We keep hearing the same thing from small cleaning contractors and greenhouse owners: they want one electric machine that washes hard in the morning and mists plants or patios in the afternoon. So I'd like a cold-water pressure washer with a misting mode, on a small two-wheel cart. Plan on 3,000 a year. For washing it should give at least 7 L/min at 60 bar at its outlet. For misting the pressure has to come down to 15 bar or less, adjustable by hand, with the water or treatment drawn from a bucket beside the machine. People let go of the trigger and chat, so it has to survive a minute with the gun shut and the motor running, in either mode.

It plugs into an ordinary 115 V, 15 A household outlet (NEMA 5-15). Water comes in from a garden hose with the 3/4-11.5 thread, and the pressure hose snaps onto a standard 3/8 in quick-coupler plug. The hose, gun and wand are sold separately, but give the five loose spray nozzles a place on the machine. Everything gets wet, often with the user standing in the puddle. An electrical fault mustn't hurt anyone, and the machine mustn't start by itself when the power comes back after a cut.

One person moves it over lawns, gravel and door sills. Keep it under 40 kg, narrow enough for a 650 mm gate, and low enough to store under a 700 mm bench. The handle must take 200 N up or down without bending. It should also stand without rocking on uneven paving.

## Design

**What the outlet and the trigger demand**

7 L/min at 60 bar is 700 W in the water. I size for 7.9 L/min at 69 bar, which leaves room for leakage and hose loss: 0.0079/60 × 6.9 MPa = 909 W. A 1.5 hp motor gives 1,119 W at the shaft and takes about 1,500 W from the outlet, or 13 A before power factor. There is little more to be had from a 15 A circuit, so the pump must not waste power.

The hard cases are the shut gun, the pressure spike as it shuts, and the handle. I rate the pressure walls for a 103 bar spike.

**One plunger or three**

At 1,725 rpm the pump needs 4.58 cm³ a turn. A single 16 mm plunger would need a 22.8 mm stroke. At 69 bar it pushes with 1,390 N, so its torque would peak near 15.8 N m, against the motor's rated 6.2 N m. Three 16 mm plungers with a 7.6 mm stroke, 120 degrees apart, peak at 1,390 N × 3.8 mm = 5.3 N m and never fall far below that. Three it is.

The crankshaft takes the motor shaft directly in a keyed socket. A belt would allow a slower pump, but adds pulleys, a guard and length. The motor has a standard NEMA 56C face, so the pump will bolt to any maker's.

**Keeping water and oil apart**

The plungers are alumina, bolted to stainless rods that slide in the crankcase. The front water seal holds the pressure. Behind it, a brass ring and a 2.5 mm drilling lead seepage back to the inlet, so the rear seal sees only inlet pressure. Oil has its own seals, with an open drain between the two sets.

The connecting rods are die-cast A380 running directly on the steel eccentrics. The big end carries 1,390 N on 30 × 16 mm, or 2.9 MPa. The small end carries 25 MPa on its 8 mm pin, which needs a life test.

The manifold is forged brass, with six identical valve cartridges under screwed plugs. Two M14 screws hold it. With 103 bar on all three 24 mm seal bores at once, each screw carries 7 kN.

**When the trigger is released**

A plain relief valve would keep the pump at full pressure and put all 909 W into a small loop of water. I use an unloader instead. A check poppet traps the hose pressure, which drives a piston down and pushes a 10 mm ball off its seat. The pump then circulates at low pressure.

The piston's ring area, less the ball's seat, is 43 mm². The main spring is 35 N/mm, and the valve opens at about 72 bar. Each turn of the knob takes off 1.25 × 35/43 = 1 MPa, or 10 bar. Stop nuts prevent a higher setting, because 103 bar held steadily would need at least 7.5 N m.

**From washing to mist**

A fine nozzle alone would raise the pressure until the unloader tripped. A speed control does not suit a single-phase induction motor. So a needle valve returns most of the flow from outlet to inlet. Three turns open about 6 mm² at a 3.2 mm seat. At 7.9 L/min that drops roughly 5 bar, and the passages and hose add a little.

**A cart that one person can tip**

The 16.5 kg motor sits almost over the axle and the pump toward the handle. Lifting the handle takes about 65 N, an estimate from the expected balance. The feet stand 403 mm from the axle and the grip 705 mm. With feet at 343 mm and a grip at 745 mm, about 180 N on the handle would lift the wheels, and it must take 200 N. The wheels are 260 mm pneumatics for gravel and sills.

The base is one folded sheet of 3 mm aluminium 5052, about 1.7 kg. The same sheet in steel would weigh 4.8 kg and use up more than half of the mass in hand.

The handle is 25.4 × 2 mm aluminium tube, clamped through sleeves so that the bolts cannot crush it. At 200 N the worst section, at the rear bolt holes, sees 200 × 270/2 N mm on 760 mm³, or 36 MPa.

Two wheels and two rigid feet would rock. The feet therefore ride on 7.6 N/mm springs, with a locknut limiting extension and a sleeve limiting compression.

**Wet hands and a power cut**

The cord carries a ground-fault interrupter with manual reset, which also stays off after a power cut. The earth wire ends on the motor's frame. Toothed washers bite through the paint at the motor foot to earth the cart. The switch box has a gasketed lid facing the pump, so it opens with the motor in place.

**Making 3,000 a year**

- Sheet parts are laser-cut; the base and foot bracket are then folded, with holes clear of the bends.
- Tubes are bent to one 55 mm radius.
- Crankcase, crankcase cover, motor flange and rods are die-cast with draft, then machined where they seal, fit or take a thread. Each rod is bored with its cap on and they stay a pair.
- Manifold and unloader body are forged, then drilled along straight lines.
- Plugs, seats, stems and fittings are turned from bar; knobs and valve cages are injection-moulded.
- Motor, wheels, bearings, seals, plungers, pipe fittings, hoses and electrics are bought.

**Order of assembly**

1. Wire the motor, close its box and lay in the key.
2. Put rods and crankshaft into the crankcase, then caps, bearings, flange and covers.
3. Fit oil seals and plungers, then the loaded manifold, unloader, metering valve and hoses.
4. Bolt the pump to the motor, and the pair to the deck.
5. Add axle holders, feet, bumper, handle, axle and wheels.
6. Fill with oil, test the earth path, and set the pressure.

**Check against the brief**

- **7 L/min at 60 bar:** to be tested. Displacement is 7.9 L/min, so the pump must keep 89% of it.
- **15 A outlet:** to be tested; running current must be measured with the real power factor. Staying within 15 A takes a power factor of at least 1,500/(115 × 15) = 0.87, so I order a capacitor-run motor with at least 0.9, which draws 14.5 A.
- **Mist at 15 bar or less:** to be tested; the estimate is 5 to 8 bar.
- **Bucket:** met only in part. A new or drained pump has too much dead room to pump air, so it must first run on the garden hose. A suction hose with foot valve and garden hose thread comes in the box, and is filled with water before it is connected. Whether the pump stays primed through the change must be tested. Which treatments the brass and the rubber seals withstand isn't shown either, and must be settled with the buyer's list of them.
- **One minute with the gun shut:** the minute itself is to be tested; protection after it is missed. Both returns go to the inlet and there is no thermal relief valve. Misting at 15 bar puts 198 W into that loop. I set a limit of 2 minutes. Left longer, or with the needle valve nearly shut, the water could scald, so a manual-reset thermostat on the manifold must cut the motor first. Its setting needs a test just below the unloader's 72 bar, where the loop takes 0.0079/60 × 7.2 MPa = 948 W. A watertight housing for its mains contacts and a cable route round the pump to the switch box must also be worked out. The model below has no thermostat yet, and it cannot wait until after release.
- **Hose connections, five nozzles:** met; the inlet swivel is 3/4-11.5, the outlet ends in a 3/8 in quick-coupler plug, and five grommets in the deck hold the nozzles.
- **Electrical safety:** the interrupter is in place; the earth path to the cart must be proved on every machine. Whether motor, switch box and interrupter keep water out is open until a spray test, and any that leaks needs better sealing.
- **No self-restart:** met by the manual reset.
- **Under 40 kg:** to be weighed, complete with cord and oil; about 35 kg is an estimate.
- **650 mm gate:** met, 561 mm over the tyres.
- **700 mm bench:** met, 617 mm. The price is a low handle.
- **Lawns, gravel and door sills:** to be tried by one person, as the pull over a sill isn't worked out. If the grip proves too low, the bench leaves 83 mm to raise it.
- **200 N on the handle:** met for strength, with 36 MPa against a yield of at least 170 MPa for 6063-T6. With the weight acting 133 mm from the axle, pressing down lifts the wheels at 343 N × (403 − 133)/(705 − 403), or about 300 N. That rests on the estimated balance, which must be measured. Someone leaning on it harder than that could still tip the machine.
- **No rocking:** to be tested on paving.

Other weak spots: seal friction may delay the unloader to about 84 bar, which takes 6.1 N m before pump friction and leaves the motor no margin. The opening pressure must be measured before release, and the stop nuts moved up the stem, which lowers it, if it comes out that high. The rod and cap locate with only 0.02 mm of play, so some pairs will need fitting by hand.

design.py (build123d, millimetres) builds the pieces and their assembly, and ends with product, the parts list, where each made piece names the folder of its shop programs. Its other words: bodies: what moves as one, the first standing still; joins: how the copies of a body hold; joints: a tree, each at 0 in the pose drawn; stops: copies that meet at the end of a range; loops: pins that close a linkage; followers: pushed along until they touch; rolls: how it runs on the floor; springs: their two ends; cables: drawn only; order: each copy with the way it comes from, and how far; show: about six seconds of the product at work; along: threaded on before the wire is fixed; yearly: how many are made in a year; spec: the ratings, loads, sizes and flows of such a product. Part 1 of 3:

FILE: design.py
"""Electric pressure washer with misting mode: cart, motor, triplex pump, unloader and metering valve."""
from collections import namedtuple
from math import asin, cos, degrees, hypot, radians, sin, sqrt, tan

from build123d import *


X, Y, Z = Vector(1, 0, 0), Vector(0, 1, 0), Vector(0, 0, 1)
SIDES = (-1, 1)
CUT = Mode.SUBTRACT

# Standard threads: major diameter, pitch
G14, G38, G12, G34 = (13.2, 1.337), (16.7, 1.337), (21, 1.814), (26.4, 1.814)  # parallel BSP ports throughout, also in the two valves
GHT = (27, 2.209)  # 3/4-11.5 garden hose thread
UNC14, UNC516, UNC38 = (6.35, 1.27), (7.94, 1.411), (9.53, 1.588)
M4, M5, M6, M8, M14 = (4, 0.7), (5, 0.8), (6, 1), (8, 1.25), (14, 2)
M8_FINE, M14_FINE, M20, M22 = (8, 1), (14, 1), (20, 1.5), (22, 1.5)
LEAD, LEAD_L = 0.6, 0.6 / tan(radians(30))  # lead-in of every bore that takes a seal or a bearing
END_PLAY = 0.2  # left in each metal stack that a fitting or the manifold shuts in

# Cart
WHEEL_R, WHEEL_Y, TREAD_BLOCKS = 130, 232, 54
HUB_IN, HUB_OUT = 56, 6
AXLE_D, AXLE_L, AXLE_HOLE = 15.875, 511, 16.2
COLLAR_D, COLLAR_BORE, COLLAR_L, SPACER_D, SPACER_WALL, WHEEL_PLAY = 28, 16, 13, 22, 2.5, 0.5
SHEET, DECK_Z, DECK_X, HALF_WIDTH, BASE_BEND = 3, 169, (-103, 451), 127, 12
SIDE_DROP, END_DROP, END_HALF, NOTCH_DROP, NOTCH_HALF = 54, 35, 110, 23, 92
FRONT_BOLTS, HOLDER_BOLT, SPARE_SQUARE, REAR_BOLTS = (-89.5, -26), 38, 211, (371.5, 435)  # the feet stand between the rear bolts, far enough out that a push of 200 N on the handle doesn't tip the cart
BOLT_HOLE, BOLT_HOLE_8 = 6.8, 8.8
SPARE_HOLES, SPARE_SLOT, SPARE_D, SLOT_L = ((-13.5, 80), (67, 80), (54.5, 96)), (-37, 96), 10.5, 17
GROMMETS, GROMMET_HOLE = [(242.5 + 31.75 * i, -93.5) for i in range(5)], 17.5
HOLDER_X, HOLDER_H = (-101, 50), 28
TUBE_D, TUBE_WALL, TUBE_R, TUBE_LAP = 25.4, 2, 55, 13
SLEEVE_D, SLEEVE_WALL, NECK_L = 11, 2, 3.6  # the bolts clamp through sleeves in the tubes
TUBE_Y = HALF_WIDTH - 2 * SHEET - TUBE_D / 2
HANDLE = [(521 - REAR_BOLTS[0] + TUBE_LAP, 0), (376, 78), (150, 45)]  # length from corner to corner, slope
BUMPER = [(157.5 + FRONT_BOLTS[1] + TUBE_LAP, 0), (184, 55)]
BRACKET_X, BRACKET_L, BRACKET_Z, BRACKET_TOP = sum(REAR_BOLTS) / 2, 90, 71, 145
BRACKET_HALF = HALF_WIDTH - SHEET
FOOT_Y, PAD_D, PAD_H, PAD_WEB, WASHER_T, FOOT_BOLT_L, FOOT_THREAD_L = 102, 63.5, 22, 6, 1.6, 88.9, 22.2
FOOT_DROP, FOOT_RISE, STOP_D, STOP_WALL = 7, 11, 12, 1.5  # a standing leg floats between its locknut and its stop sleeve
BELLOWS_D, BELLOWS_NECK, BELLOWS_WALL, FOLD_PITCH, FOLDS = 54, 35, 1.5, 9.5, 4
BELLOWS_H = BRACKET_Z - PAD_H  # the legs stand drawn up so far that the deck is level

# Motor: NEMA 56C face, foot and shaft
MOTOR_D, SHAFT_HEIGHT, PILOT_D, FACE_CIRCLE = 165, 88.9, 114.3, 149.2
SHAFT_D, SHAFT_L, KEY, KEY_L, KEY_FLOOR = 15.875, 52.4, 4.76, 35, 5.2
MOTOR_FOOT_X, MOTOR_FOOT_Y, MOTOR_FOOT_T = (-142.7, -66.5), 61.9, 3
BOND_T = 0.9  # toothed washers bite through the motor's paint and earth the cart
BOX_X, BOX_Y, BOX_HALF, BOX_WALL = (-238.5, -165), -131, 50.5, 2
TOGGLE_AT, GLAND_AT, EARTH_AT = (-200, -98, BOX_HALF), (BOX_X[0], -99, -27.5), (BOX_X[0] + 14, -116, 18)
TERMINALS = [(x, -MOTOR_D / 2 - 5, 0) for x in (-215, -185)]
LID_X, LID_Y, LID_T, GASKET_T, GASKET_HOLE, LID_STOP_D = BOX_X[1] + 1, -84, 1.5, 1.5, 7.6, 7  # the box opens toward the pump
LID_SCREWS = [(y, s * (BOX_HALF - 7)) for y in (BOX_Y + 7, LID_Y - 7) for s in SIDES]
CORD_D, WIRE_D, COIL_AT, COIL_R, COIL_TURNS = 11, 3.5, (-477, -233), 146, 5
GFCI_AT, GFCI_L, PLUG_AT, PLUG_T = (-610, -293, 53), 150, (-562, -472, 20), 16

# Pump: X along the crankshaft, Y toward the manifold, origin on the middle plunger's line
PUMP_AT = (300, 15, DECK_Z + SHAFT_HEIGHT)
PITCH, PLUNGER_D, THROW, ROD_L = 32, 16, 3.8, 50
LINES, PHASES = (-PITCH, 0, PITCH), (30, 150, 270)
STOCK = 0.6
MOUTH_Y, CROWN_Y, NOSE_Y, CASE_HALF, NOSE_HALF = -38, 34, 116, 52, 23
RIM_HALF, RIM_T, ROOM_HALF, COVER_SCREW = (58, 54.5), 4, (47, 47.5), (50.5, 48.5)
DRIVE_X, BEARING_X, BOSS_HALF, BOSS_SCREW = -88, 78, 32, 24
GUIDE_D, GUIDE_Y, OIL_SEAL_D, OIL_SEAL_Y, RING_D, RING_Y = 20, 48, 25, 84, 28, 107
OIL_SEAL_W, RETAINER_D, RETAINER_WALL, RETAINER_HOLE = 5, 24, 1, 8
EAR_X, EAR_Y, EAR_HALF, DRAIN_Y, DIPSTICK_AT = 64, 89, 12, 102, (PITCH / 2, -23, 56)
FLANGE_H, FLANGE_RIM, FLANGE_HUB, PILOT_DEPTH, SPIGOT_H = 23, 7, 5, 4, 3
FACE_X = DRIVE_X - FLANGE_H
JOURNAL_D, NEEDLE_D, NEEDLE_X, NEEDLE_W = 40, 50, -76, 20  # needle bearing NK40/20
SEAT_D, BALL_RING_D, BALL_RING_X, BALL_RING_W, SHIM_T = 25, 52, 55, 15, 1  # ball bearing 6205
CRANK_X, WEB_D, ECCENTRIC_D, ECCENTRIC_W, SOCKET_DEPTH = (-104, 74), 39, 30, 17, 51
BIG_END_D, BIG_END_W, SHANK_T, PIN_D, ROD_SCREW_Y, ROD_BOSS, CAP_BOSS = 40, 16, 7, 8, 20.5, 12, 12
BIG_END_HALF, REGISTER_Y, REGISTER_H = 27.5, 25, 1.5  # two lips on the cap locate it on its rod
ECCENTRIC_RUN = ECCENTRIC_D - 0.06
LOCK_WASHERS = {5: (8.8, 5.1, 1.6), 6: (9.9, 6.1, 1.6), 8: (12.7, 8.1, 2), 14: (21.1, 14.2, 3)}  # DIN 7980, drawn flat
CROSSHEAD, SLOT_W, SLOT_END, PLUNGER_L = (-9, 46), 7.6, 10.5, 48
STUB_D, STUB_L, PLUNGER_BOLT_L = 10, 8, 55  # a ground stub on the rod centres the ceramic
COVER_T, GROOVE_HALF, GROOVE_W, GROOVE_DEPTH = 7, (50, 50.6), 3.4, 2
GLASS_AT, DRAIN_AT = (0, 0, 16), (0, -35, 12)
BEARING_COVER_T, BEARING_COVER_HOLE = 2, 44
VALVE_Y, VALVE_FACE_Z, VALVE_FACE_Y, VALVE_DEPTH, VALVE_D = 152, 42, 170, 30, 19
OUTLET_X, OUTLET_Z, INLET_X, INLET_Y, INLET_Z = 58, 24, 60, 130, -27
SEAL_D, SEAL_W, SEAL_ROOM, RING_DEPTH, RING_NOSE, RING_WASHER_T = 24, 6, 6.5, 11, 2, 1.5
RING_SEAL_Z, WEEP_Z, WEEP_W, WEEP_HOLE, WEEP_SLOPE = 10.5, 15, 3, 2.5, 25  # the room between two water seals is open to the inlet gallery
VALVE_SEAT_H, THROAT_D, PLATE_D, PLATE_T, CAGE_H, CAGE_TOP, LIFT = 7, 11, 14.2, 1.9, 15.5, 2, 2.5
SHELF_Z, CATCH_D, BARB_D, BARB_H, CAGE_ROOM = 3.5, 15, 14.3, 1.9, 24  # the cage stands on the seat's shelf and snaps under its head
SEAT_LEAD_L, SEAT_LEAD_SLOPE = 1, 20  # the valve seat's end leads into its greased O-ring; tumbling rounds the edges
CORD, GLAND_DEPTH, GLAND_W, GLAND_STEP = 1.5, 1.15, 2.1, 2.4  # static O-rings: depth of a face seat; width of a groove, and its floor under the bore
PLUG_HEX, PLUG_FLANGE_D, PLUG_FLANGE_T, PLUG_H = 24, 28, 3, 12

# Unloader: Z along the stem, Y through the outlet
UNLOADER_AT = (88, VALVE_Y, 74)
BODY_TOP, BODY_BOTTOM, BODY_OUT, BODY_BACK, BODY_SIDE, BYPASS_Z = 41, -22, 38, -25, 24, 14
FITTING_HEX, FITTING_H, GUIDE_H = 27, 15, 8
PISTON_D, PISTON_Z, STEM_D, STEM_TOP, STEM_TRAVEL = 13, (21, 30), 8, 112, 2.3
PISTON_PLAY = 0.3  # only the guide leads the stem; the piston floats on its O-ring
PISTON_GLAND_W, BACKUP_BORE, BACKUP_T = 2.8, 10, 1.4  # a scarf-cut back-up ring under the O-ring shuts the piston's gap
BYPASS_D, BYPASS_SEAT_D, BYPASS_SEAT_Z, BALL_D, BALL_FLOOR = 7, 17, (4, 8), 10, -18
CONE_D = (6.5, 7.5)  # the ball closes on a ground 90 degree cone
BALL_Z = BYPASS_SEAT_Z[0] + CONE_D[1] / 2 - BALL_D / sqrt(2)
TIP_GAP, PIN_Z, PIN_SLOT_W, PIN_SLOT_DEPTH = 0.6, 47.2, 3.2, 6
PISTON_RING_Z, STEM_RING_Z, STEM_THREAD_Z = 25.5, 36, 70
POPPET_Y, POPPET_L, POPPET_STEP, POPPET_HOLE, INLET_HOLE = 14, 21, 12, (4.5, 6.5), (7, -18.5)
CHECK_SEAT_D, CHECK_GROOVE_D, CHECK_GROOVE = 11, 5, (-2.4, -0.85)
CHECK_LIP_D = BYPASS_D - 0.1  # the poppet's lip fills the throat and backs its O-ring against the trapped pressure
PILOT_AT, PILOT_SLOPE, PILOT_HOLE, PILOT_L = (0, 8.5, 29), 25, 2.5, 28
SPRING_Z, KNOB_Z, KNOB_H, KNOB_NUT_Z, KNOB_WEB, KNOB_RIBS = (49, 83), 57, 81, 85, 2.5, 10
KNOB_UP, CAP_SKIRT_D = 5 * M8[1], 23  # on its stop nuts the knob sets 72 bar, and each turn out takes off 10

# Metering valve: X through the ports, Z along the needle
METER_AT, METER_SQUARE, METER_L, METER_END_D, METER_END_L = (-98, VALVE_Y, OUTLET_Z), 28, 56, 24, 6
ORIFICE_D, ORIFICE_Z, NEEDLE_TRAVEL, BONNET_TOP, PACKING_NUT_Z = 3.2, 1, 3, 29, (22, 37)
NEEDLE_STEM_D, NEEDLE_KNURL, PACKING_D, NUT_THREAD_TOP = 6, (46, 54), 9.2, 30.5
KNURL_D = 5  # the knurl passes through the packing
COPPER_T = 1.5  # sealing washers under the bonnet and the packing nut
BONNET_HEX, BONNET_HEX_Z, PACKING_HEX = 19, (METER_SQUARE / 2 + COPPER_T, 21), 17
CROSS_Z, CROSS_SPAN, CROSS_TIP, CROSS_H = 43, 53, 10, 14

# Plumbing, in the pump's frame
BYPASS_FROM, BYPASS_TO, BYPASS_BEND_Y = (126, VALVE_Y, UNLOADER_AT[2] + BYPASS_Z), (160, INLET_Y, INLET_Z), 57
EXTENSION_L = 70  # sets the return hose's barbs far enough apart for its least bend radius of 65
RETURN_FROM, RETURN_TO, RETURN_BEND_Z = (-142 - EXTENSION_L, VALVE_Y, OUTLET_Z), (-83, INLET_Y, INLET_Z), -58
BYPASS_HOSE, RETURN_HOSE, HOSE_START, TEE_X = (19, 9.5), (12.5, 6.4), 12, 116
# Bought pipe fittings: section, across flats, body from, to, bore, legs (way, kind, size, reach)
FITTINGS = {
    "Outlet elbow": (4, 19, -9.5, 9.5, 9, [(-Z, "male", G38, 40), (X, "male", G38, 23)]),
    "Bypass elbow": (4, 18, -9, 9, 7, [(-Z, "male", G38, 24), (X, "barb", BYPASS_HOSE, 32)]),
    "Inlet adapter": (6, 25, 0, 26, 12, [(-Z, "male", G12, 16), (Z, "female", G12, 26)]),
    "Inlet tee": (4, 27, -22, 22, 12, [(-Z, "male", G12, 38), (Z, "female", G12, 22), (X, "female", G12, 26)]),
    "Inlet elbow": (4, 22, -11, 11, 7, [(-Z, "male", G12, 34), (X, "barb", BYPASS_HOSE, 32)]),
    "Inlet swivel": (6, 32, 0, 22, 12, [(-Z, "male", G12, 14), (Z, "female", GHT, 22)]),
    "Outlet bushing": (6, 18, 0, 6, 8, [(-Z, "male", G38, 11), (Z, "female", G14, 6)]),
    "Close nipple": (0, 0, 0, 0, 7.5, [(-Z, "male", G14, 11), (Z, "male", G14, 11)]),
    "Valve extension": (6, 17, 0, EXTENSION_L, 7.5, [(-Z, "male", G14, 12), (Z, "female", G14, EXTENSION_L)]),
    "Valve elbow": (4, 14, -7, 7, 4.5, [(-Z, "male", G14, 23), (X, "barb", RETURN_HOSE, 28)]),
    "Inlet bushing": (6, 22, 0, 6, 10, [(-Z, "male", G12, 16), (Z, "female", G38, 6)]),
    "Return elbow": (4, 18, -9, 9, 4.5, [(-Z, "male", G38, 23), (X, "barb", RETURN_HOSE, 28)]),
}
THREAD_L = {G14: 10, G38: 11, G12: 13, GHT: 13}


# Features
def facing(at, way, x=None):
    return Plane(at, x_dir=x, z_dir=way)


def corners(a, b):
    return [(i * a, j * b) for i in SIDES for j in SIDES]


def rod(*steps, on=Plane.XY, mode=Mode.ADD):
    """Round steps along the plane's axis: (diameter, from, to), and the diameter at 'to' for a cone."""
    for d, a, b, *end in steps:
        with Locations(on.offset((a + b) / 2)):
            if end:
                Cone(*(v / 2 for v in ((d, *end) if a < b else (*end, d))), abs(b - a), mode=mode)
            else:
                Cylinder(d / 2, abs(b - a), mode=mode)


def bore(*steps, on=Plane.XY):
    rod(*steps, on=on, mode=CUT)


def block(x, y, z, mode=Mode.ADD):
    with Locations([tuple(sum(span) / 2 for span in (x, y, z))]):
        Box(*(abs(b - a) for a, b in (x, y, z)), mode=mode)


def prism(points, on, amount, round_by=0, **how):
    with BuildSketch(on) as sketch:
        Polygon(*points, align=None)
        if round_by:
            fillet(sketch.vertices(), round_by)
    extrude(sketch.sketch, amount, dir=on.z_dir, **how)


def flats(across, a, b, sides=6, on=Plane.XY, mode=Mode.ADD):
    with BuildSketch(on.offset(a)) as sketch:
        RegularPolygon(across / 2, sides, major_radius=False, rotation=45 * (sides == 4))
    extrude(sketch.sketch, b - a, mode=mode)


def spun(points, mode=Mode.ADD):
    """A profile of (radius, z) revolved about Z."""
    with BuildSketch(Plane.XZ) as sketch:
        Polygon(*points, align=None)
    revolve(sketch.sketch, Axis.Z, mode=mode)


def groove(floor, z, width):
    spun([(floor / 2, z - width / 2), (floor, z - width / 2), (floor, z + width / 2), (floor / 2, z + width / 2)], mode=CUT)


def bevel(part, size, *rims):
    """Chamfers the circular edges (diameter, z)."""
    circles = part.edges().filter_by(GeomType.CIRCLE)
    chamfer([e for e in circles for d, z in rims if abs(2 * e.radius - d) + abs(e.arc_center.Z - z) < 1e-3], size)


def slab(half, radius, on):
    with BuildSketch(on) as sketch:
        RectangleRounded(2 * half[0], 2 * half[1], radius)
    return sketch.sketch.face()


# Machined holes: a plane that looks out of the metal, and its steps.
# spot: a faced seat; drill: ends in the drill's point; flat: flat floor; cone: a 90 degree mouth in a floor; fit: bored to size; lead: its lead-in; tap: thread
Step = namedtuple("Step", "kind d depth pitch", defaults=(0, 0))
POINT = tan(radians(20)) / 2


def tap(size, depth):
    return Step("tap", size[0], depth, size[1])


def tapped(size, depth, kind="drill"):
    return [Step(kind, round(size[0] - size[1], 1), round(depth + 1.6 * size[1], 1)), tap(size, depth)]


def seal_bore(d, depth, mouth=0):
    return [Step("fit", d, depth), Step("lead", d, mouth)]


def sealed_port(size):
    """A fine thread with an O-ring under the fitting's shoulder."""
    return [Step("spot", size[0] + 12), Step("flat", size[0] + 4, GLAND_DEPTH), *tapped(size, 10, "flat")]


def machine(holes):
    for on, steps in holes:
        with BuildPart() as hole:
            for kind, d, depth, _ in steps:
                rod({"spot": (d, 0, 6), "lead": (d + 2 * LEAD, -depth, -depth - LEAD_L, d)}.get(kind, (d, -depth, 1)))
                if kind in ("drill", "cone"):
                    rod((d, -depth, -depth - d * (POINT if kind == "drill" else 0.5), 0))
        add(on.location * hole.part, mode=CUT)


def thread(size, a, b, male=True, on=Plane.XY):
    return {"male": male, "d": size[0], "pitch": size[1], "from": on.offset(a).origin, "to": on.offset(b).origin}


def threads_of(holes):
    return [thread((s.d, s.pitch), 0, -s.depth, False, on) for on, steps in holes for s in steps if s.kind == "tap"]


def make_ring(outside, inside, height):
    # Washers and tubes; also lip seals, bearing rings, the screen washer and coil springs at their fitted length
    with BuildPart() as p:
        rod((outside, 0, height))
        bore((inside, 0, height))
    return p.part


# Cart
def channel(half, top, drop, radius, on, span):
    """Sheet with both edges bent away from the face at 'top', drawn on the plane and extruded over span."""
    way = -1 if drop > 0 else 1
    with BuildSketch(on.offset(span[0])) as sketch:
        for inset, mode in ((0, Mode.ADD), (SHEET, CUT)):
            with Locations((sum(half) / 2, top + way * abs(drop))):
                RectangleRounded(half[1] - half[0] - 2 * inset, 2 * (abs(drop) - inset), radius + SHEET - inset, mode=mode)
        with Locations((sum(half) / 2, top + way * 2 * abs(drop))):
            Rectangle(2 * (half[1] - half[0]), 2 * abs(drop), mode=CUT)
    extrude(sketch.sketch, span[1] - span[0])


MOTOR_BOLTS = [(PUMP_AT[0] + FACE_X + x, PUMP_AT[1] + s * MOTOR_FOOT_Y) for x in MOTOR_FOOT_X for s in SIDES]
DECK_HOLES = [*((at, BOLT_HOLE_8) for at in MOTOR_BOLTS), *((at, GROMMET_HOLE) for at in GROMMETS),
              *(((x, s * y), SPARE_D) for x, y in SPARE_HOLES for s in SIDES)]
SQUARES = (*FRONT_BOLTS, HOLDER_BOLT, SPARE_SQUARE, *REAR_BOLTS)


def make_base():
    ends = (DECK_X[0] - BASE_BEND - SHEET, DECK_X[1] + BASE_BEND + SHEET)
    with BuildPart() as p:
        channel(ends, DECK_Z, END_DROP, BASE_BEND, Plane.XZ, (-END_HALF, END_HALF))
        for s in SIDES:
            block(ends, (s * NOTCH_HALF, s * END_HALF), (DECK_Z - END_DROP, DECK_Z - NOTCH_DROP), CUT)
        channel((-HALF_WIDTH, HALF_WIDTH), DECK_Z, SIDE_DROP, BASE_BEND, Plane.YZ, DECK_X)
        with BuildSketch(Plane.XY.offset(DECK_Z)):
            for at, d in DECK_HOLES:
                with Locations(at):
                    Circle(d / 2)
            with Locations([(SPARE_SLOT[0], s * SPARE_SLOT[1]) for s in SIDES]):
                SlotOverall(SLOT_L, SPARE_D)
        extrude(amount=-SHEET, mode=CUT)
        with BuildSketch(facing((0, 0, WHEEL_R), -Y, X)):
            Circle(AXLE_HOLE / 2)
            with Locations([(x, 0) for x in SQUARES]):
                Rectangle(BOLT_HOLE, BOLT_HOLE)
        extrude(amount=HALF_WIDTH, both=True, mode=CUT)
    return p.part


def make_axle_holder():
    with BuildPart() as p:
        with BuildSketch():
            with Locations((sum(HOLDER_X) / 2, 0)):
                RectangleRounded(HOLDER_X[1] - HOLDER_X[0], HOLDER_H, 2)
            Circle(AXLE_HOLE / 2, mode=CUT)
            with Locations([(x, 0) for x in (*FRONT_BOLTS, HOLDER_BOLT)]):
                Rectangle(BOLT_HOLE, BOLT_HOLE, mode=CUT)
        extrude(amount=SHEET)
    return p.part


def make_foot_bracket():
    with BuildPart() as p:
        channel((-BRACKET_HALF, BRACKET_HALF), 0, BRACKET_Z - BRACKET_TOP, SHEET, Plane.YZ, (-BRACKET_L / 2, BRACKET_L / 2))
        for s in SIDES:
            bore((BOLT_HOLE_8, 0, SHEET), on=facing((0, s * FOOT_Y, 0), Z))
        for x in REAR_BOLTS:
            flats(BOLT_HOLE, -BRACKET_HALF, BRACKET_HALF, 4, facing((x - BRACKET_X, 0, WHEEL_R - BRACKET_Z), Y, X), CUT)
    return p.part


def hoop_corners(legs):
    side = [Vector(0, -TUBE_Y, 0)]
    for length, slope in legs:
        side.append(side[-1] + Vector(cos(radians(slope)), 0, sin(radians(slope))) * length)
    return side + [Vector(v.X, TUBE_Y, v.Z) for v in side[::-1]]


def hoop_holes(bolts):
    return [(facing((TUBE_LAP + x - bolts[0], s * (TUBE_Y + TUBE_D / 2), 0), Y * s), [Step("drill", SLEEVE_D + 0.1, TUBE_D + 1)])
            for x in bolts for s in SIDES]


def hoop(legs, bolts):
    with BuildPart() as p:
        with BuildLine() as path:
            FilletPolyline(*hoop_corners(legs), radius=TUBE_R)
        with BuildSketch(facing((0, -TUBE_Y, 0), X)):
            Circle(TUBE_D / 2)
            Circle(TUBE_D / 2 - TUBE_WALL, mode=CUT)
        sweep(path=path.wire())
        machine(hoop_holes(bolts))
    return p.part


def make_handle():
    return hoop(HANDLE, REAR_BOLTS)


def make_bumper():
    return hoop(BUMPER, FRONT_BOLTS)


def make_sleeve():
    return make_ring(SLEEVE_D, SLEEVE_D - 2 * SLEEVE_WALL, TUBE_D)


def make_axle():
    with BuildPart() as p:
        rod((AXLE_D, -AXLE_L / 2, AXLE_L / 2))
        bevel(p, 1, (AXLE_D, -AXLE_L / 2), (AXLE_D, AXLE_L / 2))
    return p.part


SPACER_L = WHEEL_Y - HUB_IN - HALF_WIDTH - WHEEL_PLAY


def make_spacer():
    return make_ring(SPACER_D, SPACER_D - 2 * SPACER_WALL, SPACER_L)

COLLAR_HOLES = [(facing((COLLAR_D / 2, 0, COLLAR_L / 2), X), tapped(M6, 8))]


def make_collar():
    with BuildPart() as p:
        rod((COLLAR_D, 0, COLLAR_L))
        bevel(p, 0.5, (COLLAR_D, 0), (COLLAR_D, COLLAR_L))
        bore((COLLAR_BORE, 0, COLLAR_L))
        machine(COLLAR_HOLES)
    return p.part


def make_foot_pad():
    with BuildPart() as p:
        rod((PAD_D, 0, PAD_H))
        fillet(p.edges().filter_by(GeomType.CIRCLE), 1.5)
        bore((28, 0, PAD_H - PAD_WEB, 27), (UNC516[0] - 0.4, 0, PAD_H))
        spun([(19, 0), (26.5, 0), (26, PAD_H - PAD_WEB), (19.5, PAD_H - PAD_WEB)], mode=CUT)
    return p.part


STOP_L = BELLOWS_H - 2 * WASHER_T - FOOT_RISE


def make_stop_sleeve():
    return make_ring(STOP_D, STOP_D - 2 * STOP_WALL, STOP_L)

def bellows_form(inset):
    """The bellows' outside, or with the wall as inset its inside."""
    first = (BELLOWS_H - (FOLDS - 1) * FOLD_PITCH) / 2 + 1.5
    with BuildPart() as p:
        with BuildSketch(Plane.XZ):
            with Locations((0, BELLOWS_H / 2)):
                Rectangle(BELLOWS_NECK - 2 * inset, BELLOWS_H)
            with Locations((0, first + (FOLDS - 1) * FOLD_PITCH / 2)):
                Rectangle(BELLOWS_D - 12 - 2 * inset, (FOLDS - 1) * FOLD_PITCH)
            with Locations([(0, first + i * FOLD_PITCH) for i in range(FOLDS)]):
                SlotOverall(BELLOWS_D - 2 * inset, FOLD_PITCH - 2 - 2 * inset)
            split(bisect_by=Plane.YZ)
        revolve(axis=Axis.Z)
    return p.part


def make_bellows():
    outside, inside = bellows_form(0), bellows_form(BELLOWS_WALL)
    with BuildPart() as p:
        add(outside)
        add(inside, mode=CUT)
    return p.part


def make_tyre():
    """4.10/3.50-4, with a block tread."""
    wall = [(57, 41), (69, 47), (85, 48), (101, 47), (113, 43)]
    crown = [(123, 40), (127, 34), (WHEEL_R - 0.5, 18), (WHEEL_R, 0)]
    wave = [(0, -50), (0, -32), (-2, -21), (2.5, -9), (-2.5, 9), (2, 21), (0, 32), (0, 50)]
    both = lambda half: half + [(r, -z) for r, z in half[::-1] if z]
    with BuildPart() as sipe:
        prism([(u + 1.3, z) for u, z in wave] + [(u - 1.3, z) for u, z in wave[::-1]], Plane.YZ.offset(113.5), 20)
    with BuildPart() as p:
        spun(both(wall + crown))
        for z in (-31, -19, -6, 6, 19, 31):
            spun([(120, z - 1), (135, z - 1), (135, z + 1), (120, z + 1)], mode=CUT)
        with PolarLocations(0, TREAD_BLOCKS):
            add(sipe.part, mode=CUT)
        spun(both([(100, 40), (112, 41), (120.5, 37.5), (124, 32), (WHEEL_R - 3.5, 17), (WHEEL_R - 3, 0)]))
    return p.part


def make_rim():
    """Two dished halves bolted to an offset hub with 5/8 in bearings."""
    dish = [(57, 41), (60, 43), (59, 45), (54, 43), (53, 35), (50, 32), (49, 26), (46, 16), (45, 6), (40, 2)]
    with BuildPart() as p:
        spun([*dish, (0, 2), (0, -2), *((r, -z) for r, z in dish[::-1])])
        rod((35, -HUB_IN, HUB_OUT))
        bore((16, -HUB_IN, HUB_OUT))
        for at in corners(21, 21):
            flats(13, -8, 7, on=facing((*at, 0), Z))
    return p.part


def make_grommet():
    with BuildPart() as p:
        spun([(5, -SHEET - 2), (9.5, -SHEET - 2), (10.3, -SHEET), (GROMMET_HOLE / 2, -SHEET), (GROMMET_HOLE / 2, 0),
              (12.5, 0), (12, 2), (8, 4.5), (6, 4.5), (5, 3)])
    return p.part


# Motor and electrics
FACE_BOLTS = corners(*[FACE_CIRCLE / sqrt(8)] * 2)
MOTOR_HOLES = [*((facing((0, *at), X), tapped(UNC38, 19)) for at in FACE_BOLTS),
               *((facing((LID_X, *at), X), tapped(M4, 9)) for at in LID_SCREWS),
               (facing(EARTH_AT, X), tapped(M4, 9)), (facing(GLAND_AT, -X), [tap(M20, 9)])]


def make_motor():
    # Its outside and its switch box; the steel frame carries the earth from the box's stud to the lid, the pump and the cart
    a, b, width, flare = -239, -86, 60, 7
    with BuildPart() as skirt:
        rod((MOTOR_D - 2, a - flare, a, MOTOR_D + 2 * flare), (MOTOR_D + 2 * flare, a, b), (MOTOR_D + 2 * flare, b, b + flare, MOTOR_D - 2), on=Plane.YZ)
        with BuildSketch(), Locations(((a + b) / 2, 0)):
            RectangleRounded(b - a + 2 * flare, width - 0.4, 2 * flare)
        extrude(amount=MOTOR_D, mode=Mode.INTERSECT)
    with BuildPart() as cover:
        with BuildSketch(Plane.YZ.offset(a)):
            with Locations((0, 92)):
                SlotOverall(100, width, rotation=90)
        extrude(amount=b - a)
        fillet(cover.edges().filter_by(Axis.X, reverse=True), 8)
        add(skirt.part)
    with BuildPart() as cowl:
        rod((174, -305.5, -259), on=Plane.YZ)
        fillet(cowl.edges().filter_by(GeomType.CIRCLE).sort_by(Axis.X)[0], 24)
    with BuildPart() as p:
        block(BOX_X, (BOX_Y, -50), (-BOX_HALF, BOX_HALF))
        for x, y in ((BOX_X[1] - BOX_WALL, -60), (BOX_X[1], LID_Y - 3)):
            block((BOX_X[0] + BOX_WALL, x), (BOX_Y + BOX_WALL, y), (BOX_WALL - BOX_HALF, BOX_HALF - BOX_WALL), CUT)
        rod((MOTOR_D, -260, -36), (MOTOR_D - 2, -36, -35), (MOTOR_D, -35, 0), (PILOT_D, 0, 3.2), on=Plane.YZ)
        add([cowl.part, *(Rot(30 * s, 0, 0) * cover.part for s in SIDES)])
        foot = (MOTOR_FOOT_X[0] - 21, MOTOR_FOOT_X[1] + 21)
        block(foot, (-MOTOR_D / 2, MOTOR_D / 2), (-SHAFT_HEIGHT, MOTOR_FOOT_T - SHAFT_HEIGHT))
        prism([(-48, -87), (48, -87), (40, -68), (-40, -68)], Plane.YZ.offset(foot[0]), foot[1] - foot[0])
        for x in MOTOR_FOOT_X:
            for s in SIDES:
                bore((BOLT_HOLE_8, 0, MOTOR_FOOT_T), on=facing((x, s * MOTOR_FOOT_Y, -SHAFT_HEIGHT), Z))
        for at in (*((BOX_X[1], *yz) for yz in LID_SCREWS), EARTH_AT):
            rod((13, 0, 14), on=facing(at, -X))
        for at in LID_SCREWS:
            rod((LID_STOP_D, BOX_X[1], LID_X), on=facing((0, *at), X))
        for at in TERMINALS:
            rod((5, 0, 7), on=facing(at, Y))
        rod((27, 0, 8), on=facing(GLAND_AT, X))
        bore((12.2, -BOX_WALL, 0), on=facing(TOGGLE_AT, Z))
        bore((SHAFT_D + 0.1, -40, 4), (30.2, -40, -10), on=Plane.YZ)
        machine(MOTOR_HOLES)
    return p.part


KEY_X = (SHAFT_L - KEY_L - 2, SHAFT_L - 2)


def make_motor_shaft():
    with BuildPart() as p:
        rod((SHAFT_D, -39.9, SHAFT_L), (30, -39.9, -10.1))
        block((KEY_FLOOR, SHAFT_D), (-KEY / 2, KEY / 2), KEY_X, CUT)
    return p.part


def make_key():
    with BuildPart() as p:
        block((KEY_FLOOR, KEY_FLOOR + KEY), (-KEY / 2, KEY / 2), KEY_X)
    return p.part


def lid(thickness, hole):
    with BuildPart() as p:
        block((BOX_Y, LID_Y), (-BOX_HALF, BOX_HALF), (0, thickness))
        for at in LID_SCREWS:
            bore((hole, 0, thickness), on=facing((*at, 0), Z))
    return p.part


def make_box_lid():
    return lid(LID_T, 4.5)


def make_lid_gasket():
    return lid(GASKET_T, GASKET_HOLE)


def make_earth_lug():
    with BuildPart() as p:
        rod((8, 0, 0.8))
        block((-9, 0), (-2.5, 2.5), (0, 0.8))
        rod((5, -15, -8), on=facing((0, 0, 2.5), X))
        bore((4.3, 0, 0.8))
    return p.part


def make_toggle():
    with BuildPart() as p:
        block((-14, 14), (-7.5, 7.5), (-BOX_WALL - 15, -BOX_WALL))
        for s in SIDES:
            block((9 * s, 10 * s), (-3, 3), (-BOX_WALL - 22, -BOX_WALL - 15))
        rod((12, -BOX_WALL, 7))
        bore((6, -1, 7))
    return p.part


def make_toggle_lever():
    with BuildPart() as p:
        Sphere(2.95)
        rod((3.2, 0, 18))
        with Locations((0, 0, 18)):
            Sphere(2)
    return p.part


def make_switch_plate():
    with BuildPart() as p:
        block((-13, 13), (-4, 4), (0, 0.6))
        rod((16, 0, 0.6))
        bore((12.2, 0, 0.6))
    return p.part


def make_gland():
    with BuildPart() as p:
        rod((M20[0], -8, 0), (22, 6, 14), (26, 32, 38, 21))
        flats(28, 0, 6)
        flats(26, 13, 32, sides=8)
        bore((CORD_D, -8, 38))
    return p.part


def make_gfci():
    side = [(0, 0), (GFCI_L, 0), (GFCI_L, 27), (122, 37), (113, 37), (109, 29), (66, 29), (62, 39), (33, 39), (0, 27)]
    with BuildPart() as p:
        prism([(GFCI_L / 2 - s, z) for s, z in side], Plane.YZ, 16, both=True)
        for x in (-13, 10):
            block((x, x + 3), (-30, 5), (28, 34))
        for y in (-26, -7):
            block((-6, 6), (y, y + 7), (28, 34))
        rod((15, -GFCI_L / 2 - 3, GFCI_L / 2 + 3), on=facing((0, 0, 14), Y))
    return p.part


def make_mains_plug():
    """NEMA 5-15P, angled."""
    with BuildPart() as p:
        rod((36, 0, PLUG_T))
        fillet(p.edges().filter_by(GeomType.CIRCLE).sort_by(Axis.Z)[-1], 4)
        rod((PLUG_T - 1, 0, 42), on=facing((0, 0, PLUG_T / 2), Y))
        rod((4.8, -PLUG_AT[2], 0), on=facing((0, 7, 0), Z))
        for s in SIDES:
            block((5.6 * s, 7.1 * s), (-8, -1.7), (-PLUG_AT[2] + 2, 0))
    return p.part


def make_cord_tag():
    with BuildPart() as p:
        rod((CORD_D + 2, -15, 15))
        block((0, 50), (-0.5, 0.5), (-15, 15))
        bore((CORD_D, -15, 15))
    return p.part


# Crankcase and its covers
BOSS_SCREWS, COVER_SCREWS = corners(BOSS_SCREW, BOSS_SCREW), corners(*COVER_SCREW)
BEARING_SEATS = [(DRIVE_X - STOCK, NEEDLE_D, NEEDLE_X + NEEDLE_W - STOCK), (BEARING_X + STOCK, BALL_RING_D, BALL_RING_X + STOCK)]  # face, bore, floor
CASE_HOLES = [
    (facing((DRIVE_X, 0, 0), -X), seal_bore(NEEDLE_D - 0.03, NEEDLE_X + NEEDLE_W - DRIVE_X)),
    (facing((BEARING_X, 0, 0), X), seal_bore(BALL_RING_D - 0.02, BEARING_X - BALL_RING_X)),
    *((facing((x, *at), X * x), tapped(M8, 20)) for x in (DRIVE_X, BEARING_X) for at in BOSS_SCREWS),
    *((facing((x, MOUTH_Y, z), -Y), tapped(M6, 11)) for x, z in COVER_SCREWS),
    *((facing((x, NOSE_Y, 0), Y), [*seal_bore(RING_D, NOSE_Y - RING_Y), *seal_bore(OIL_SEAL_D, NOSE_Y - OIL_SEAL_Y, NOSE_Y - RING_Y),
                                   Step("fit", GUIDE_D, NOSE_Y - GUIDE_Y + 1)]) for x in LINES),
    *((facing((s * EAR_X, NOSE_Y, 0), Y), tapped(M14, 32)) for s in SIDES),
    (facing(DIPSTICK_AT, Z), [Step("spot", 26), *tapped(G38, 13)]),
]


def rim_outline(on, inset=0):
    """The crankcase's mouth and its cover: widest on the parting line."""
    half, high = (v - inset for v in RIM_HALF)
    with BuildSketch(on) as outline:
        Polygon((half + 1.5, 0), (half, high), (-half, high), (-half - 1.5, 0), (-half, -high), (half, -high), align=None)
        fillet([v for v in outline.vertices() if abs(v.Y) > 1], 7)
    return outline.sketch


def across(y):
    return facing((0, y, 0), Y, X)


def crown(lift, half, end):
    """The crankcase's side outline, raised by lift and drawn out to both sides."""
    with BuildPart() as p:
        with BuildSketch(Plane.YZ):
            with BuildLine():
                back = Polyline((end, 0), (MOUTH_Y, 0), (MOUTH_Y, CASE_HALF + lift), (CROWN_Y, CASE_HALF + lift))
                arc = TangentArc(back @ 1, (end, NOSE_HALF + lift), tangent=(1, 0))
                Line(arc @ 1, (end, 0))
            make_face()
        extrude(amount=half, both=True)
    return p.part


def crankcase_outside():
    nose = NOSE_Y + STOCK
    with BuildPart() as ribs:
        add(crown(1.2, 30, nose))
        with BuildSketch():
            with Locations([(s * x, 37) for s in SIDES for x in (22, 27)]):
                SlotOverall(128, 2.5, rotation=90)
            with Locations((0, CROWN_Y - 2), (0, -7), (0, -24)):
                Rectangle(2 * 22, 2.5)
            with Locations((0, NOSE_Y - 5)):
                Rectangle(2 * 29, 3)
        extrude(amount=60, mode=Mode.INTERSECT)
    shell, mouth = crown(0, CASE_HALF, nose), MOUTH_Y - STOCK
    with BuildPart() as half:
        add(shell)
        draft(half.faces().filter_by(Axis.X), Plane.XY, 1.5)
        fillet([e for e in half.edges() if abs(e.center().X) > CASE_HALF - 5 and e.center().Z > CASE_HALF - 15], 13)
        tip = EAR_X + EAR_HALF
        with BuildPart() as ears:
            prism([(-tip, EAR_Y), (tip, EAR_Y), (tip, nose + 5), (-tip, nose + 5)], Plane.XY, EAR_HALF, taper=2)
            fillet(ears.edges().filter_by(Axis.Y).group_by(Axis.Z)[-1], EAR_HALF - 2)
            block((-tip, tip), (0, nose), (0, EAR_HALF), Mode.INTERSECT)
        prism([(-CASE_HALF + 2, 42), (CASE_HALF - 2, 42), (EAR_X, EAR_Y + 1), (-EAR_X, EAR_Y + 1)], Plane.XY, 1.5)
    rim = [rim_outline(across(y), inset) for y, inset in ((mouth, 0), (mouth + RIM_T, 0), (mouth + RIM_T + 1, 14))]
    with BuildPart() as p:
        add([half.part, mirror(half.part, Plane.XY, mode=Mode.PRIVATE), ribs.part])
        loft(rim, ruled=True)
        for x, z in COVER_SCREWS:
            rod((11.5, mouth + 1, mouth + 15), (11.5, mouth + 15, mouth + 17, 0), on=facing((x, 0, z), Y))
        for face, d, _ in BEARING_SEATS:
            rod((d + 9, face, 0, d + 12), on=Plane.YZ)
            for at in BOSS_SCREWS:
                rod((13, face, 0, 15.5), on=facing((0, *at), X))
        rod((24, -8, STOCK, 23), on=facing(DIPSTICK_AT, Z))
    return p.part


def crankcase_cores():
    # What the four slides form: oil chamber, plunger bores and the two bearing bores
    nose, wall = NOSE_Y + STOCK, NOSE_Y - 4
    rooms = [(MOUTH_Y - STOCK, *ROOM_HALF, 14), (CROWN_Y, 46.3, 46.8, 14), (56, 46.1, 45.6, 13), (78, 45.9, 40, 10), (96, 45.7, 32, 9), (wall, 45.5, 21.8, 8)]
    sections = [slab((w, h), r, across(y)) for y, w, h, r in rooms]
    web = [(GUIDE_Y + 1, 3), (OIL_SEAL_Y - 3.5, 3.6), (OIL_SEAL_Y + 0.5, 10.5), (wall, 11.5)]
    with BuildPart() as chamber:
        loft(sections, ruled=True)
        for x in LINES:
            line = facing((x, 0, 0), Y)
            bore((25.5, GUIDE_Y, OIL_SEAL_Y - 3, 26.5), (26.5, OIL_SEAL_Y - 3, OIL_SEAL_Y, 31.4), (31.4, OIL_SEAL_Y, wall, 33), on=line)
            prism([(x - 3.6, DRAIN_Y - 6), (x + 3.6, DRAIN_Y - 6), (x + 4, wall), (x - 4, wall)], Plane.XY, -40, mode=CUT)
        for s in SIDES:
            prism(web + [(y, -z) for y, z in web[::-1]], facing((s * PITCH, 0, 0), X, Y), s * 20, mode=CUT)
        prism([(OIL_SEAL_Y - 2, -6.5), (wall, -7.5), (wall, 7.5), (OIL_SEAL_Y - 2, 6.5)], Plane.YZ, PITCH, both=True, mode=CUT)
    with BuildPart() as front:
        for x in LINES:
            rod((RING_D - 1, nose, RING_Y + STOCK, RING_D - 1.4), (OIL_SEAL_D - 0.8, RING_Y + STOCK, OIL_SEAL_Y + STOCK, OIL_SEAL_D - 1.4),
                (GUIDE_D - 0.8, OIL_SEAL_Y + STOCK, GUIDE_Y, GUIDE_D - 1.8), on=facing((x, 0, 0), Y))
        for s in SIDES:
            rod((11.4, nose, EAR_Y + 3, 10.8), on=facing((s * EAR_X, 0, 0), Y))
            extrude(slab((2.6, 7), 2, facing((s * (CASE_HALF - 1.4), nose, 0), -Y, X)), nose - EAR_Y - 4, taper=0.8)
    with BuildPart() as pins:
        for x, z in COVER_SCREWS:
            rod((4.6, MOUTH_Y - STOCK, MOUTH_Y + 12, 4.2), on=facing((x, 0, z), Y))
    sides = []
    for face, d, floor in BEARING_SEATS:
        way = face / abs(face)
        with BuildPart() as side:
            rod((d - 0.9, face, floor, d - 1.7), (d - 3.6, floor, way * 44, d - 4), on=Plane.YZ)
            for at in BOSS_SCREWS:
                rod((6.5, face, way * (CASE_HALF + 1), 5.7), on=facing((0, *at), X))
        sides.append(side.part)
    return chamber.part + pins.part, front.part, *sides


def crankcase_pierced():
    """The outside, with the filler hole and the drains for seepage."""
    outside = crankcase_outside()
    with BuildPart() as p:
        add(outside)
        bore((14.6, STOCK, -11, 14), on=facing(DIPSTICK_AT, Z))
        for x in LINES:
            extrude(slab((2.1, 4.5), 2, facing((x, DRAIN_Y + 1, -40), Z, X)), 29, taper=1, mode=CUT)
    return p.part


def crankcase_casting():
    outside, cores = crankcase_pierced(), crankcase_cores()
    with BuildPart() as p:
        add(outside)
        for core in cores:
            add(core, mode=CUT)
    return p.part


def make_crankcase():
    casting = crankcase_casting()
    with BuildPart() as p:
        add(casting)
        block((DRIVE_X, BEARING_X), (MOUTH_Y, NOSE_Y), (-70, 70), Mode.INTERSECT)
        machine(CASE_HOLES)
    return p.part


COVER_HOLES = [(facing(GLASS_AT, Z), [Step("spot", 39), Step("flat", 24.6, 14), tap(G34, 13)]),
               (facing(DRAIN_AT, Z), [Step("spot", 24), Step("flat", 15.4, 14), tap(G38, 12)])]


def cover_casting():
    level = Plane.XY.offset
    with BuildPart() as ribs:
        prism([(-66, 6), (66, 6), (66, 9), (26, 15.3), (-26, 15.3), (-66, 9)], Plane.XZ, 1.8, both=True)
    roof = [slab((49, 49), 5, level(COVER_T)), slab((20, 20), 3, level(13))]
    room = [slab((45, 45), 13, level(-STOCK)), slab((44, 44), 12, level(3)), slab((19, 19), 3, level(9.5))]
    gland = [slab([h + s * GROOVE_W / 2 for h in GROOVE_HALF], 18 + s * GROOVE_W / 2, level(-STOCK)) for s in SIDES]
    with BuildPart() as p:
        extrude(rim_outline(level(-STOCK)), COVER_T + STOCK, taper=2)
        loft(roof)
        add([Rot(0, 0, s * degrees(asin(COVER_SCREW[1] / hypot(*COVER_SCREW)))) * ribs.part for s in SIDES])
        loft(room, ruled=True, mode=CUT)
        rod((36.6, -9, -6, 37), (37, -6, STOCK, 36), on=facing(GLASS_AT, Z))
        rod((22.6, -9, -3.5, 23), (23, -3.5, STOCK, 22.5), on=facing(DRAIN_AT, Z))
        bore((23.6, STOCK, -10, 22.6), on=facing(GLASS_AT, Z))
        bore((14.4, STOCK, -10, 13.4), on=facing(DRAIN_AT, Z))
        extrude(gland[1] - gland[0], GROOVE_DEPTH + STOCK, dir=Z, mode=CUT)
        for at in COVER_SCREWS:
            bore((6.6, -STOCK, COVER_T, 7), (11, COVER_T, 12), on=facing((*at, 0), Z))
    return p.part


def make_crankcase_cover():
    casting = cover_casting()
    with BuildPart() as p:
        add(casting)
        split(bisect_by=Plane.XY)
        machine(COVER_HOLES)
    return p.part


def make_cover_seal():
    with BuildPart() as p:
        path = slab(GROOVE_HALF, 18, Plane.XY).outer_wire()
        with BuildSketch(facing(path @ 0, path % 0)):
            Circle(2.62 / 2)
        sweep(path=path)
    return p.part


def make_bearing_cover():
    with BuildPart() as p:
        with BuildSketch():
            RectangleRounded(2 * BOSS_HALF, 2 * BOSS_HALF, 6)
            Circle(BEARING_COVER_HOLE / 2, mode=CUT)
            with Locations(BOSS_SCREWS):
                Circle(BOLT_HOLE_8 / 2, mode=CUT)
        extrude(amount=BEARING_COVER_T)
    return p.part


FLANGE_PILOT_D, SPIGOT_D, FLANGE_PAD_D = PILOT_D + 0.05, NEEDLE_D - 0.09, 96


def motor_flange(stock):
    """NEMA 56C: pilot, four bolts, and four drain notches."""
    rim, pilot, hub, top = MOTOR_D / 2, FLANGE_PILOT_D / 2, FLANGE_H - FLANGE_HUB, FLANGE_H + stock
    with BuildPart() as p:
        spun([(pilot - 0.4 * stock, -stock), (rim, -stock), (rim - 0.3, FLANGE_RIM), (62, FLANGE_RIM), (51, FLANGE_H - 1),
              (FLANGE_PAD_D / 2, FLANGE_H - 1), (FLANGE_PAD_D / 2, top), (SPIGOT_D / 2 + stock, top), (SPIGOT_D / 2 + stock, FLANGE_H + SPIGOT_H),
              (21.5, FLANGE_H + SPIGOT_H), (22, hub), (46, hub), (55, PILOT_DEPTH + 1), (55, PILOT_DEPTH - stock), (pilot - stock, PILOT_DEPTH - stock)])
        for at in FACE_BOLTS:
            bore((10.5, -1, FLANGE_RIM, 10.9), on=facing((*at, 0), Z))
        for at in BOSS_SCREWS:
            bore((9.2, hub, FLANGE_H + 1, 8.8), on=facing((*at, 0), Z))
        with PolarLocations(rim - 13, 4):
            Box(30, 10, 4.5, mode=CUT)
    return p.part


def make_motor_flange():
    return motor_flange(0)


def make_screw_plug(size, reach, flange, across, height, window=0):
    """Sight glass and drain plug."""
    with BuildPart() as p:
        rod((size[0], -reach, 0), (flange, 0, 3))
        flats(across, 3, height)
        if window:
            bore((window, height - 1, height))
    return p.part


def make_dipstick():
    with BuildPart() as p:
        rod((30, 0, 16))
        fillet(p.edges().filter_by(GeomType.CIRCLE).sort_by(Axis.Z)[-1], 2)
        with Locations((0, 0, 9.5)), PolarLocations(15.5, 14):
            Cylinder(1.8, 13, mode=CUT)
        rod((G38[0], -9, 0), (3.5, -75, -9))
    return p.part


# Crank train
THROWS = [(THROW * cos(radians(a)), THROW * sin(radians(a)), x) for x, a in zip(LINES, PHASES)]
SHOULDER_X, JOURNAL_END, RING_GROOVE = 48, -52, (23.9, BALL_RING_X + BALL_RING_W, BALL_RING_X + BALL_RING_W + 1.3)

SOCKET_D, KEYWAY_W, KEYWAY_TO, KEYWAY_L, RECESS_D = 15.9, 4.8, 10.1, 46, 21  # slotting tool and grinding wheel run out into the recess


def crankshaft_blank(stock):
    """The concentric part, with stock for grinding on both journals."""
    with BuildPart() as p:
        rod((JOURNAL_D - 0.02 + 2 * stock, CRANK_X[0], JOURNAL_END), (WEB_D, JOURNAL_END, SHOULDER_X), (31, SHOULDER_X, BALL_RING_X),
            (SEAT_D + 0.01 + 2 * stock, BALL_RING_X, RING_GROOVE[1]), RING_GROOVE, (SEAT_D - 0.2, RING_GROOVE[2], CRANK_X[1]))
        bevel(p, 1 + stock, (JOURNAL_D - 0.02 + 2 * stock, CRANK_X[0]))
        bevel(p, 1, (SEAT_D - 0.2, CRANK_X[1]))
        machine([(facing((0, 0, CRANK_X[0]), -Z), [Step("drill", SOCKET_D, SOCKET_DEPTH), Step("lead", SOCKET_D)])])
        bore((RECESS_D, CRANK_X[0] + KEYWAY_L, CRANK_X[0] + SOCKET_DEPTH))
    return p.part

def make_crankshaft():
    blank = crankshaft_blank(0)
    with BuildPart() as p:
        add(blank)
        for at in THROWS:
            bore((JOURNAL_D + 10, -ECCENTRIC_W / 2, ECCENTRIC_W / 2), on=facing(at, Z))
            rod((ECCENTRIC_RUN, -ECCENTRIC_W / 2, ECCENTRIC_W / 2), on=facing(at, Z))
        block((0, KEYWAY_TO), (-KEYWAY_W / 2, KEYWAY_W / 2), (CRANK_X[0], CRANK_X[0] + KEYWAY_L), CUT)
    return p.part


def screw_cores(boss, way):
    with BuildPart() as p:
        for s in SIDES:
            rod((4, -way * STOCK, way * boss, 2.8), on=facing((0, s * ROD_SCREW_Y, 0), X))
    return p.part


def big_end(boss, way, lip=0):
    """Half of the big end as cast, on the side 'way' of the split."""
    cores = screw_cores(boss, way)
    with BuildPart() as p:
        for s in SIDES:
            rod((BIG_END_D, 0, s * BIG_END_W / 2, BIG_END_D - 0.6))
        prism([(-boss, -BIG_END_HALF), (boss, -BIG_END_HALF), (boss, BIG_END_HALF), (-boss, BIG_END_HALF)], Plane.XY, 4.6, both=True, taper=1.5)
        add(cores, mode=CUT)
        for s in SIDES:
            bore((ECCENTRIC_D - 2, 0, s * BIG_END_W / 2, ECCENTRIC_D - 1.2))
        for x, half in ((STOCK, REGISTER_Y - STOCK), (STOCK + lip, 30)):
            block((-way * x, -way * 30), (-half, half), (-10, 10), CUT)
    return p.part


# Each rod is bored with its cap screwed on, and the two stay a marked pair; both list that one cut
BIG_END_BORE = (Plane.XY.offset(BIG_END_W / 2), [Step("fit", ECCENTRIC_D, BIG_END_W + 1)])
ROD_HOLES = [BIG_END_BORE, (facing((ROD_L, 0, SHANK_T / 2), Z), [Step("fit", PIN_D + 0.05, SHANK_T + 1)]),
             *((facing((0, s * ROD_SCREW_Y, 0), -X), tapped(M5, ROD_BOSS + 2)) for s in SIDES)]
OIL_HOLE = (facing((1 - ECCENTRIC_D / 2, 0, 0), X), [Step("drill", 3, 6.5)])
CAP_HOLES = [BIG_END_BORE, OIL_HOLE, *((facing((0, s * ROD_SCREW_Y, 0), X), [Step("drill", 5.3, CAP_BOSS + 1)]) for s in SIDES)]
TONGUE_Y, TONGUE_H = REGISTER_Y - 0.01, REGISTER_H + 0.3


def rod_casting():
    half = big_end(ROD_BOSS, 1)
    with BuildPart() as p:
        with BuildSketch():
            Polygon((17, -8), (ROD_L, -5.5), (ROD_L, 5.5), (17, 8), align=None)
            with Locations((ROD_L, 0)):
                Circle(8)
        extrude(amount=SHANK_T / 2, both=True, taper=2)
        add(half)
    return p.part


def cap_casting():
    return big_end(CAP_BOSS, -1, REGISTER_H)


def make_connecting_rod():
    casting = rod_casting()
    with BuildPart() as p:
        add(casting)
        split(bisect_by=Plane.YZ)
        for s in SIDES:
            block((0, TONGUE_H), (s * TONGUE_Y, s * 30), (-10, 10), CUT)
        machine(ROD_HOLES)
    return p.part


def make_rod_cap():
    casting = cap_casting()
    with BuildPart() as p:
        add(casting)
        split(bisect_by=Plane.YZ.offset(REGISTER_H), keep=Keep.BOTTOM)
        block((0, REGISTER_H), (-REGISTER_Y, REGISTER_Y), (-10, 10), CUT)
        machine(CAP_HOLES)
    return p.part


PLUNGER_THREAD = [(Plane.XY.offset(CROSSHEAD[1] + STUB_L), tapped(M6, 16))]
WRIST_HOLE = [(Plane.YZ.offset(GUIDE_D / 2), [Step("fit", PIN_D - 0.03, GUIDE_D + 1)])]


ROD_RUN, STUB_FIT = GUIDE_D - 0.04, STUB_D - 0.02


def plunger_rod_blank(stock):
    with BuildPart() as p:
        rod((ROD_RUN + 2 * stock, *CROSSHEAD), (STUB_FIT + 2 * stock, CROSSHEAD[1], CROSSHEAD[1] + STUB_L))
        bevel(p, 1 + stock, *((ROD_RUN + 2 * stock, z) for z in CROSSHEAD))
        bevel(p, 0.5 + stock, (STUB_FIT + 2 * stock, CROSSHEAD[1] + STUB_L))
    return p.part


def make_plunger_rod():
    blank = plunger_rod_blank(0)
    with BuildPart() as p:
        add(blank)
        block((-SLOT_W / 2, SLOT_W / 2), (-GUIDE_D, GUIDE_D), (CROSSHEAD[0], SLOT_END), CUT)
        machine(PLUNGER_THREAD + WRIST_HOLE)
    return p.part


def make_plunger():
    with BuildPart() as p:
        rod((PLUNGER_D, 0, PLUNGER_L - 2), (PLUNGER_D, PLUNGER_L - 2, PLUNGER_L, PLUNGER_D - 1.5))
        bore((6.4, 0, PLUNGER_L), (STUB_D, 0, STUB_L + 1))
        bevel(p, 0.5, (STUB_D, 0))
    return p.part


RETAINER_L = RING_Y - OIL_SEAL_Y - OIL_SEAL_W - 2 * END_PLAY
RETAINER_HOLES = [(facing(way * RETAINER_D / 2 + Z * RETAINER_L / 2, way), [Step("drill", RETAINER_HOLE, RETAINER_D + 1)]) for way in (X, Y)]


def make_seal_retainer():
    """Stands between oil seal and ring washer; its holes let seepage through to the drain."""
    with BuildPart() as p:
        rod((RETAINER_D, 0, RETAINER_L))
        bore((RETAINER_D - 2 * RETAINER_WALL, 0, RETAINER_L))
        machine(RETAINER_HOLES)
    return p.part


def make_snap_ring():
    with BuildPart() as p:
        rod((30, 0, 1.2))
        bore((RING_GROOVE[0], 0, 1.2))
        block((0, 20), (-1.5, 1.5), (0, 1.2), CUT)
    return p.part


def make_bearing_seal():
    """A rubber-coated steel cup, through which the cover holds the shim and the outer ring."""
    height = BEARING_X - BALL_RING_X - BALL_RING_W - SHIM_T
    with BuildPart() as p:
        rod((BALL_RING_D, 0, height))
        bore((BALL_RING_D - 6, 0, height - 2))
    return p.part


# Manifold and valves
VALVES = [*(facing((x, VALVE_Y, VALVE_FACE_Z), Z, X) for x in LINES), *(facing((x, VALVE_FACE_Y, INLET_Z), Y, X) for x in LINES)]
VALVE_PORT = [Step("spot", 35), Step("flat", M22[0] + 4, GLAND_DEPTH), Step("flat", M22[0] - M22[1], CAGE_ROOM), tap(M22, 10), *seal_bore(VALVE_D, VALVE_DEPTH, CAGE_ROOM)]
